**Kick-off memo: KF reducing centring ring with O-ring, DN 25 to DN 20**

Laboratories running small roughing and backing lines often have to join a KF25 flange to a KF20 one. Today they add an adapter and a second joint. We want one centring ring, complete with its seal, that joins the two directly under the clamp they already own.

**It must fit**
- KF25 flange: recess 26.2 mm diameter, 2.5 mm deep.
- KF20 flange: recess 22.2 mm diameter, 2.5 mm deep.
- Both flanges have flat faces and are 40 mm outside. Before the clamp goes on, nothing may stand out past them.
- The clamp is tightened by hand and pulls with 500 N to 3 kN. Fitters can't feel when to stop, so no tightening in that range may crush the seal.

**It must do**
- Hold the flange axes within 0.4 mm of each other.
- Leave a straight, clear passage at least 18 mm wide.
- Work from 1e-7 mbar to 1.5 bar absolute, at -20 to 80 °C.
- Leak less than 1e-8 mbar l/s of helium.
- Withstand air, nitrogen, noble gases and pump oil vapour. Halogens, ozone and plasma are excluded.
- Stay in one piece when the joint is opened. The user must be able to change the seal by hand for the ordinary KF25 spare (28 mm bore, 5 mm cord).

**Business**
- 10,000 a year, at a making cost of no more than 2.50 dollars each.
- Our small vacuum-fittings shop will make it. Tooling is limited to 4,000 dollars. One person assembles and packs, with no time for anything to cure at the bench.
- House rule: bought-in soft goods may not exceed half of a product's volume.

The designer's answer:

## What the joint asks of the ring

The ring has three jobs: put two different recesses on one axis, hold a seal against two flat faces, and stop the flanges before the rubber is crushed.

- **Clamp:** up to 3 kN, all of which may pass through the ring once the flanges reach a stop.
- **Vacuum:** air presses the flanges together over the seal circle, about 33.7 mm. π/4 × 33.7² × 0.101 N/mm² = 90 N. It also pushes the seal inward, so the seal needs support on its inside.
- **Overpressure:** 1.5 bar absolute is 0.5 bar outward. It parts the flanges with only 0.05 × 892 = 45 N.

## Where the seal sits

| Layout | Result |
|---|---|
| Metal carrier inside, O-ring round its rim | Carrier backs the seal against the air and reaches both recesses. Chosen. |
| Metal ring outside the seal | With the 38 mm KF25 seal, only 1 mm a side is left inside the 40 mm flanges. It can't reach the recesses across the seal, and leaves it unsupported under vacuum. |
| One rubber moulding with collars | No hard stop, so a 3 kN clamp crushes it. |
| Plain ring and an adapter | The second joint that the brief wants to remove. |

With the seal outside, the carrier lies wholly on the vacuum side. The seat behind the O-ring therefore needn't seal, and the user can roll the O-ring off by hand.

## Two collars on one axis

The large collar is 26 mm and the small one 22 mm, each +0/-0.1 mm. Play in the recesses is 0.2 to 0.3 mm on diameter. At worst each flange sits 0.15 mm off the ring's axis, so the flanges are 0.30 mm apart, within the 0.4 mm allowed. The large collar can't enter the small recess, so the ring seats only one way round.

Each collar is 2.05 mm high in a 2.5 mm recess. The 0.45 mm left over means that the web, not a collar end, stops the flange. A 0.2 mm chamfer leads each collar in.

The foot of each collar has a 0.1 mm radius. At the smallest play, 0.1 mm a side, it only just clears the recess mouth when the ring is centred. If a collar lies hard against one side, the recess mouth meets this radius first and the clamp has to slide the flange clear.

## How thick a stop

The ordinary KF25 O-ring has a 28 mm bore and a 5 mm cord. Spares must fit, so the carrier is built round that size. Stretched onto its seat, the cord thins to about 4.94 mm. A static face seal wants roughly 18 to 26% squeeze:

| Web thickness | Squeeze |
|---|---|
| 3.6 mm | 27%, too much |
| **3.9 mm** | **(4.94 - 3.9) / 4.94 = 21%** |
| 4.2 mm | 15%, too little |

At 3.9 mm the rubber stands 0.5 mm proud on each side and touches first. Reaching the stop should take about 360 N, an estimate still to be tested, against the 500 N of a lightly tightened clamp.

## Keeping the seal on the ring

The bench has no time for glue, so the O-ring holds itself. The seat root is 28.8 mm, which stretches the 28 mm bore by 2.9%. The web rim is 30 mm, so the seat is 0.6 mm deep and the rubber must stretch 7% to leave it.

The seat is an arc of 2.5 mm radius, just larger than the fitted cord. It leaves a flat land of about 0.2 mm at each side of the rim, so that no knife edge meets the rubber.

## How wide a passage

The bore is 20 mm, straight from end to end. That leaves a 1.0 mm wall in the small collar. A 21 mm bore would halve the wall, on the collar most easily dented and next to the parting cut. The passage has to be only 18 mm, so 20 mm is enough.

## Metal and rubber

At the narrower stop, the metal between the 26.2 mm recess and the 28.8 mm seat root has an area of 112 mm². Clamp and vacuum together give (3,000 + 90) / 112 = 28 MPa.

- **Aluminium 6061-T6** yields at about 240 MPa and cuts fast.
- **Stainless steel** would also do, but costs more to buy and cut. Its gain is against gases that the brief excludes.
- **Common plastics** would creep at 28 MPa and 80 °C, and give off water under vacuum.

For the seal, nitrile of 70 Shore A stands pump oil and the temperature range. Fluorinated rubber costs more and earns it only with heat or harsh gases.

## Making 10,000 a year

| Piece | Material | Process | What it asks of the shape |
|---|---|---|---|
| Carrier ring | aluminium 6061-T6 | Turned from thick-walled tube in one chucking, parted, tumbled, washed, left bare | Inside corners keep a nose radius; seat radius larger than its tool; the parted end touches nothing in use |
| O-ring | rubber NBR | Compression moulded, tumbled cold to remove flash, washed | Flat parting at mid-cord, so the flash lies on the inner and outer diameters |

One chucking cuts both collars, the bore and the seat on the same axis. Die casting would need a costly die, and its pores hold gas. An anodised skin would hold water, so the metal stays bare.

Injection moulding the seal would need dearer tooling and leave a gate scar. A two-plate compression mould avoids both.

## Why the O-ring isn't bought

This O-ring is a catalogue item, and buying it would be the usual choice. But it has 2,036 mm³ of rubber against 1,983 mm³ of metal, or 51% of the product. The house rule therefore excludes it. Only tube and rubber compound are bought.

## Putting it together

1. Check that the lands are free of burrs, and stand the carrier on its small collar.
2. Push the O-ring down a cone, over the large collar and the upper land, until it snaps into the seat.
3. Roll out any twist and see that it stands equally proud on both sides.
4. Leak-test samples between reference flanges, then bag.

## Check against the brief

| Target | Verdict |
|---|---|
| Fits both recesses | Met for the collars: 0.2 to 0.3 mm play, 0.45 mm off the floors. Seating past the foot radius at the smallest play to be tested |
| Within 40 mm before clamping | Met: 38.7 mm with the O-ring fitted |
| Seal not crushed, 500 N to 3 kN | Stop met: 21% nominal squeeze, 28 MPa in the web. Closing at 500 N to be tested |
| Axes within 0.4 mm | Met with recesses at the brief's sizes: 0.30 mm at worst. Their tolerance, not given, may use the other 0.10 mm |
| Passage of 18 mm | Met: 20 mm |
| 1e-7 mbar to 1.5 bar | To be tested |
| -20 to 80 °C | To be tested; nitrile suits the range |
| Helium leak below 1e-8 mbar l/s | Not shown. By handbook permeability, nitrile soaked in 1 bar of helium passes several 1e-7 mbar l/s. The buyer must say whether the limit is for a brief spray test, which is still to be run |
| Listed gases and oil vapour | Met by bare aluminium and nitrile |
| Stays in one piece; seal changed by hand | To be tested; a 2.9% stretch holds the O-ring on |
| KF25 spare fits | Met: 28 x 5 mm |
| 2.50 dollars | Not costed; served by aluminium, one chucking and no coating |
| 4,000 dollars of tooling | Not costed; served by one simple mould |
| No curing at the bench | Met: no glue |
| Bought soft goods at most half | Met: the seal is moulded, not bought |

**Weak spots, accepted unless marked open**
- Open: tolerances could take the squeeze down to about 17%, an estimate to be tested. That is under the 18% wanted, so cord and web tolerances must be set to hold 18% before release.
- Nothing backs the O-ring on the outside. Above 1.5 bar absolute it needs an outer support ring.
- Open: squeezed into the 3.9 mm gap, the cord widens to about 5.7 mm and its outside reaches about 40 mm, level with the flange rims or just past them. Samples must show that the clamp doesn't pinch it. Its inside clearance has to be measured first; if that is too small, the seat root and the web rim must shrink together, to keep the flat lands.
- A dent in either collar scraps the carrier.
- We pay for a mould to make a seal that others stock.

design.py (build123d, millimetres) builds the pieces and their assembly, and ends with product, the parts list, where each made piece names the folder of its shop programs. Its other words: order: each copy with the way it comes from, and how far; part_of: the larger machine; yearly: how many are made in a year; spec: the ratings, loads, sizes and flows of such a product.

FILE: design.py
"""ISO-KF reducing centering ring, DN 20/25: a turned carrier with a moulded O-ring stretched into its rim."""
from build123d import *


# Carrier ring
HEIGHT = 8
BORE_D = 20
LARGE_COLLAR_D = 26  # enters the 26.2 x 2.5 recess of a KF25 flange, ISO 2861
SMALL_COLLAR_D = 22  # enters the 22.2 x 2.5 recess of a KF20 flange, DIN 28403
COLLAR_TOLERANCE = 0.1  # under size only
WEB_D = 30
WEB_T = 3.9  # ISO 2861: stops the flanges at 21% squeeze of the stretched cord
SEAT_ROOT_D = 28.8  # stretches the O-ring by 3%, so that it grips
SEAT_R = 2.5  # cradles the cord between two flat lands
LEAD_IN = 0.2  # chamfer that guides each collar into its recess
EDGE_BREAK = 0.1
FOOT_R = 0.1  # at the foot of each collar, within the play of the recess

# O-ring as moulded, NBR 70 Shore A: the seal size of a KF25 joint, ISO 2861
O_RING_BORE = 28
CORD_D = 5

HALF_HEIGHT = HEIGHT / 2
OUTSIDE_D = O_RING_BORE + 2 * CORD_D  # of the free O-ring, which grows by 0.7 on its seat


def make_carrier_ring():
    """Axis along z, origin in the middle of the web, large collar upward."""
    with BuildPart() as ring:
        # Web, whose sides stop the flanges
        Cylinder(WEB_D / 2, WEB_T)
        chamfer(ring.edges().filter_by(GeomType.CIRCLE), EDGE_BREAK)
        # Centering collars
        with BuildSketch():
            Circle(LARGE_COLLAR_D / 2)
        extrude(amount=HALF_HEIGHT)
        with BuildSketch():
            Circle(SMALL_COLLAR_D / 2)
        extrude(amount=-HALF_HEIGHT)
        bottom, lower_stop, upper_stop, top = ring.faces().filter_by(Plane.XY).sort_by(Axis.Z)
        chamfer(bottom.edges() + top.edges(), LEAD_IN)
        fillet([stop.inner_wires()[0].edge() for stop in (lower_stop, upper_stop)], FOOT_R)
        # Seat for the O-ring
        Torus(SEAT_ROOT_D / 2 + SEAT_R, SEAT_R, mode=Mode.SUBTRACT)
        # Gas passage
        Hole(BORE_D / 2)
        chamfer(ring.edges(Select.LAST).filter_by(GeomType.CIRCLE), EDGE_BREAK)
    return ring.part


def make_o_ring():
    """At its free size: what it reaches into the seat is the stretch that holds it there."""
    with BuildPart() as o_ring:
        Torus((O_RING_BORE + CORD_D) / 2, CORD_D / 2)
    return o_ring.part


if __name__ == "__main__":
    assembly = Compound(children=[
        Location((0, 0, HALF_HEIGHT)) * make_carrier_ring(),  # Carrier ring-1
        Location((0, 0, HALF_HEIGHT)) * make_o_ring(),  # O-ring-1
    ])

product = {
    "name": "KF reducing centering ring DN 20/25 with O-ring",
    "yearly": 10000,
    "pieces": {
        "Carrier ring": {"folder": "carrier_ring", "material": "aluminium 6061-T6", "finish": "aluminium"},
        "O-ring": {"folder": "o_ring", "material": "rubber NBR", "finish": "black rubber"},
    },
    "order": [
        {"put": ["Carrier ring-1"]},
        # Stretched over the upper land on a cone, then held in the seat by its own tension
        {"put": ["O-ring-1"], "from": [0, 0, 1], "travel": HEIGHT},
    ],
    "part_of": "ISO-KF vacuum line",
    "spec": {
        "size": [OUTSIDE_D, OUTSIDE_D, HEIGHT],
        "grams": 8,
        "mates": [
            ["Carrier ring-1", "KF25 ring", [0, 0, HALF_HEIGHT + WEB_T / 2], [0, 0, 1]],
            ["Carrier ring-1", "KF20 ring", [0, 0, HALF_HEIGHT - WEB_T / 2], [0, 0, -1]],
        ],
        "vacuum": ["Carrier ring-1", "O-ring-1"],
        "wetted": ["Carrier ring-1", "O-ring-1"],
        "meets": ["air", "N2", "Ar", "He", "pump oil vapour"],
        "mbar": 1e-7,
        "bar": 1.5,  # absolute; more needs an outer support ring
        "bake_c": 80,
        "range_c": [-20, 80],
        "flows": [{"of": "air", "bar": 1, "in": [0, 0, HEIGHT - 1], "out": [0, 0, 1], "bore": BORE_D}],
    },
}
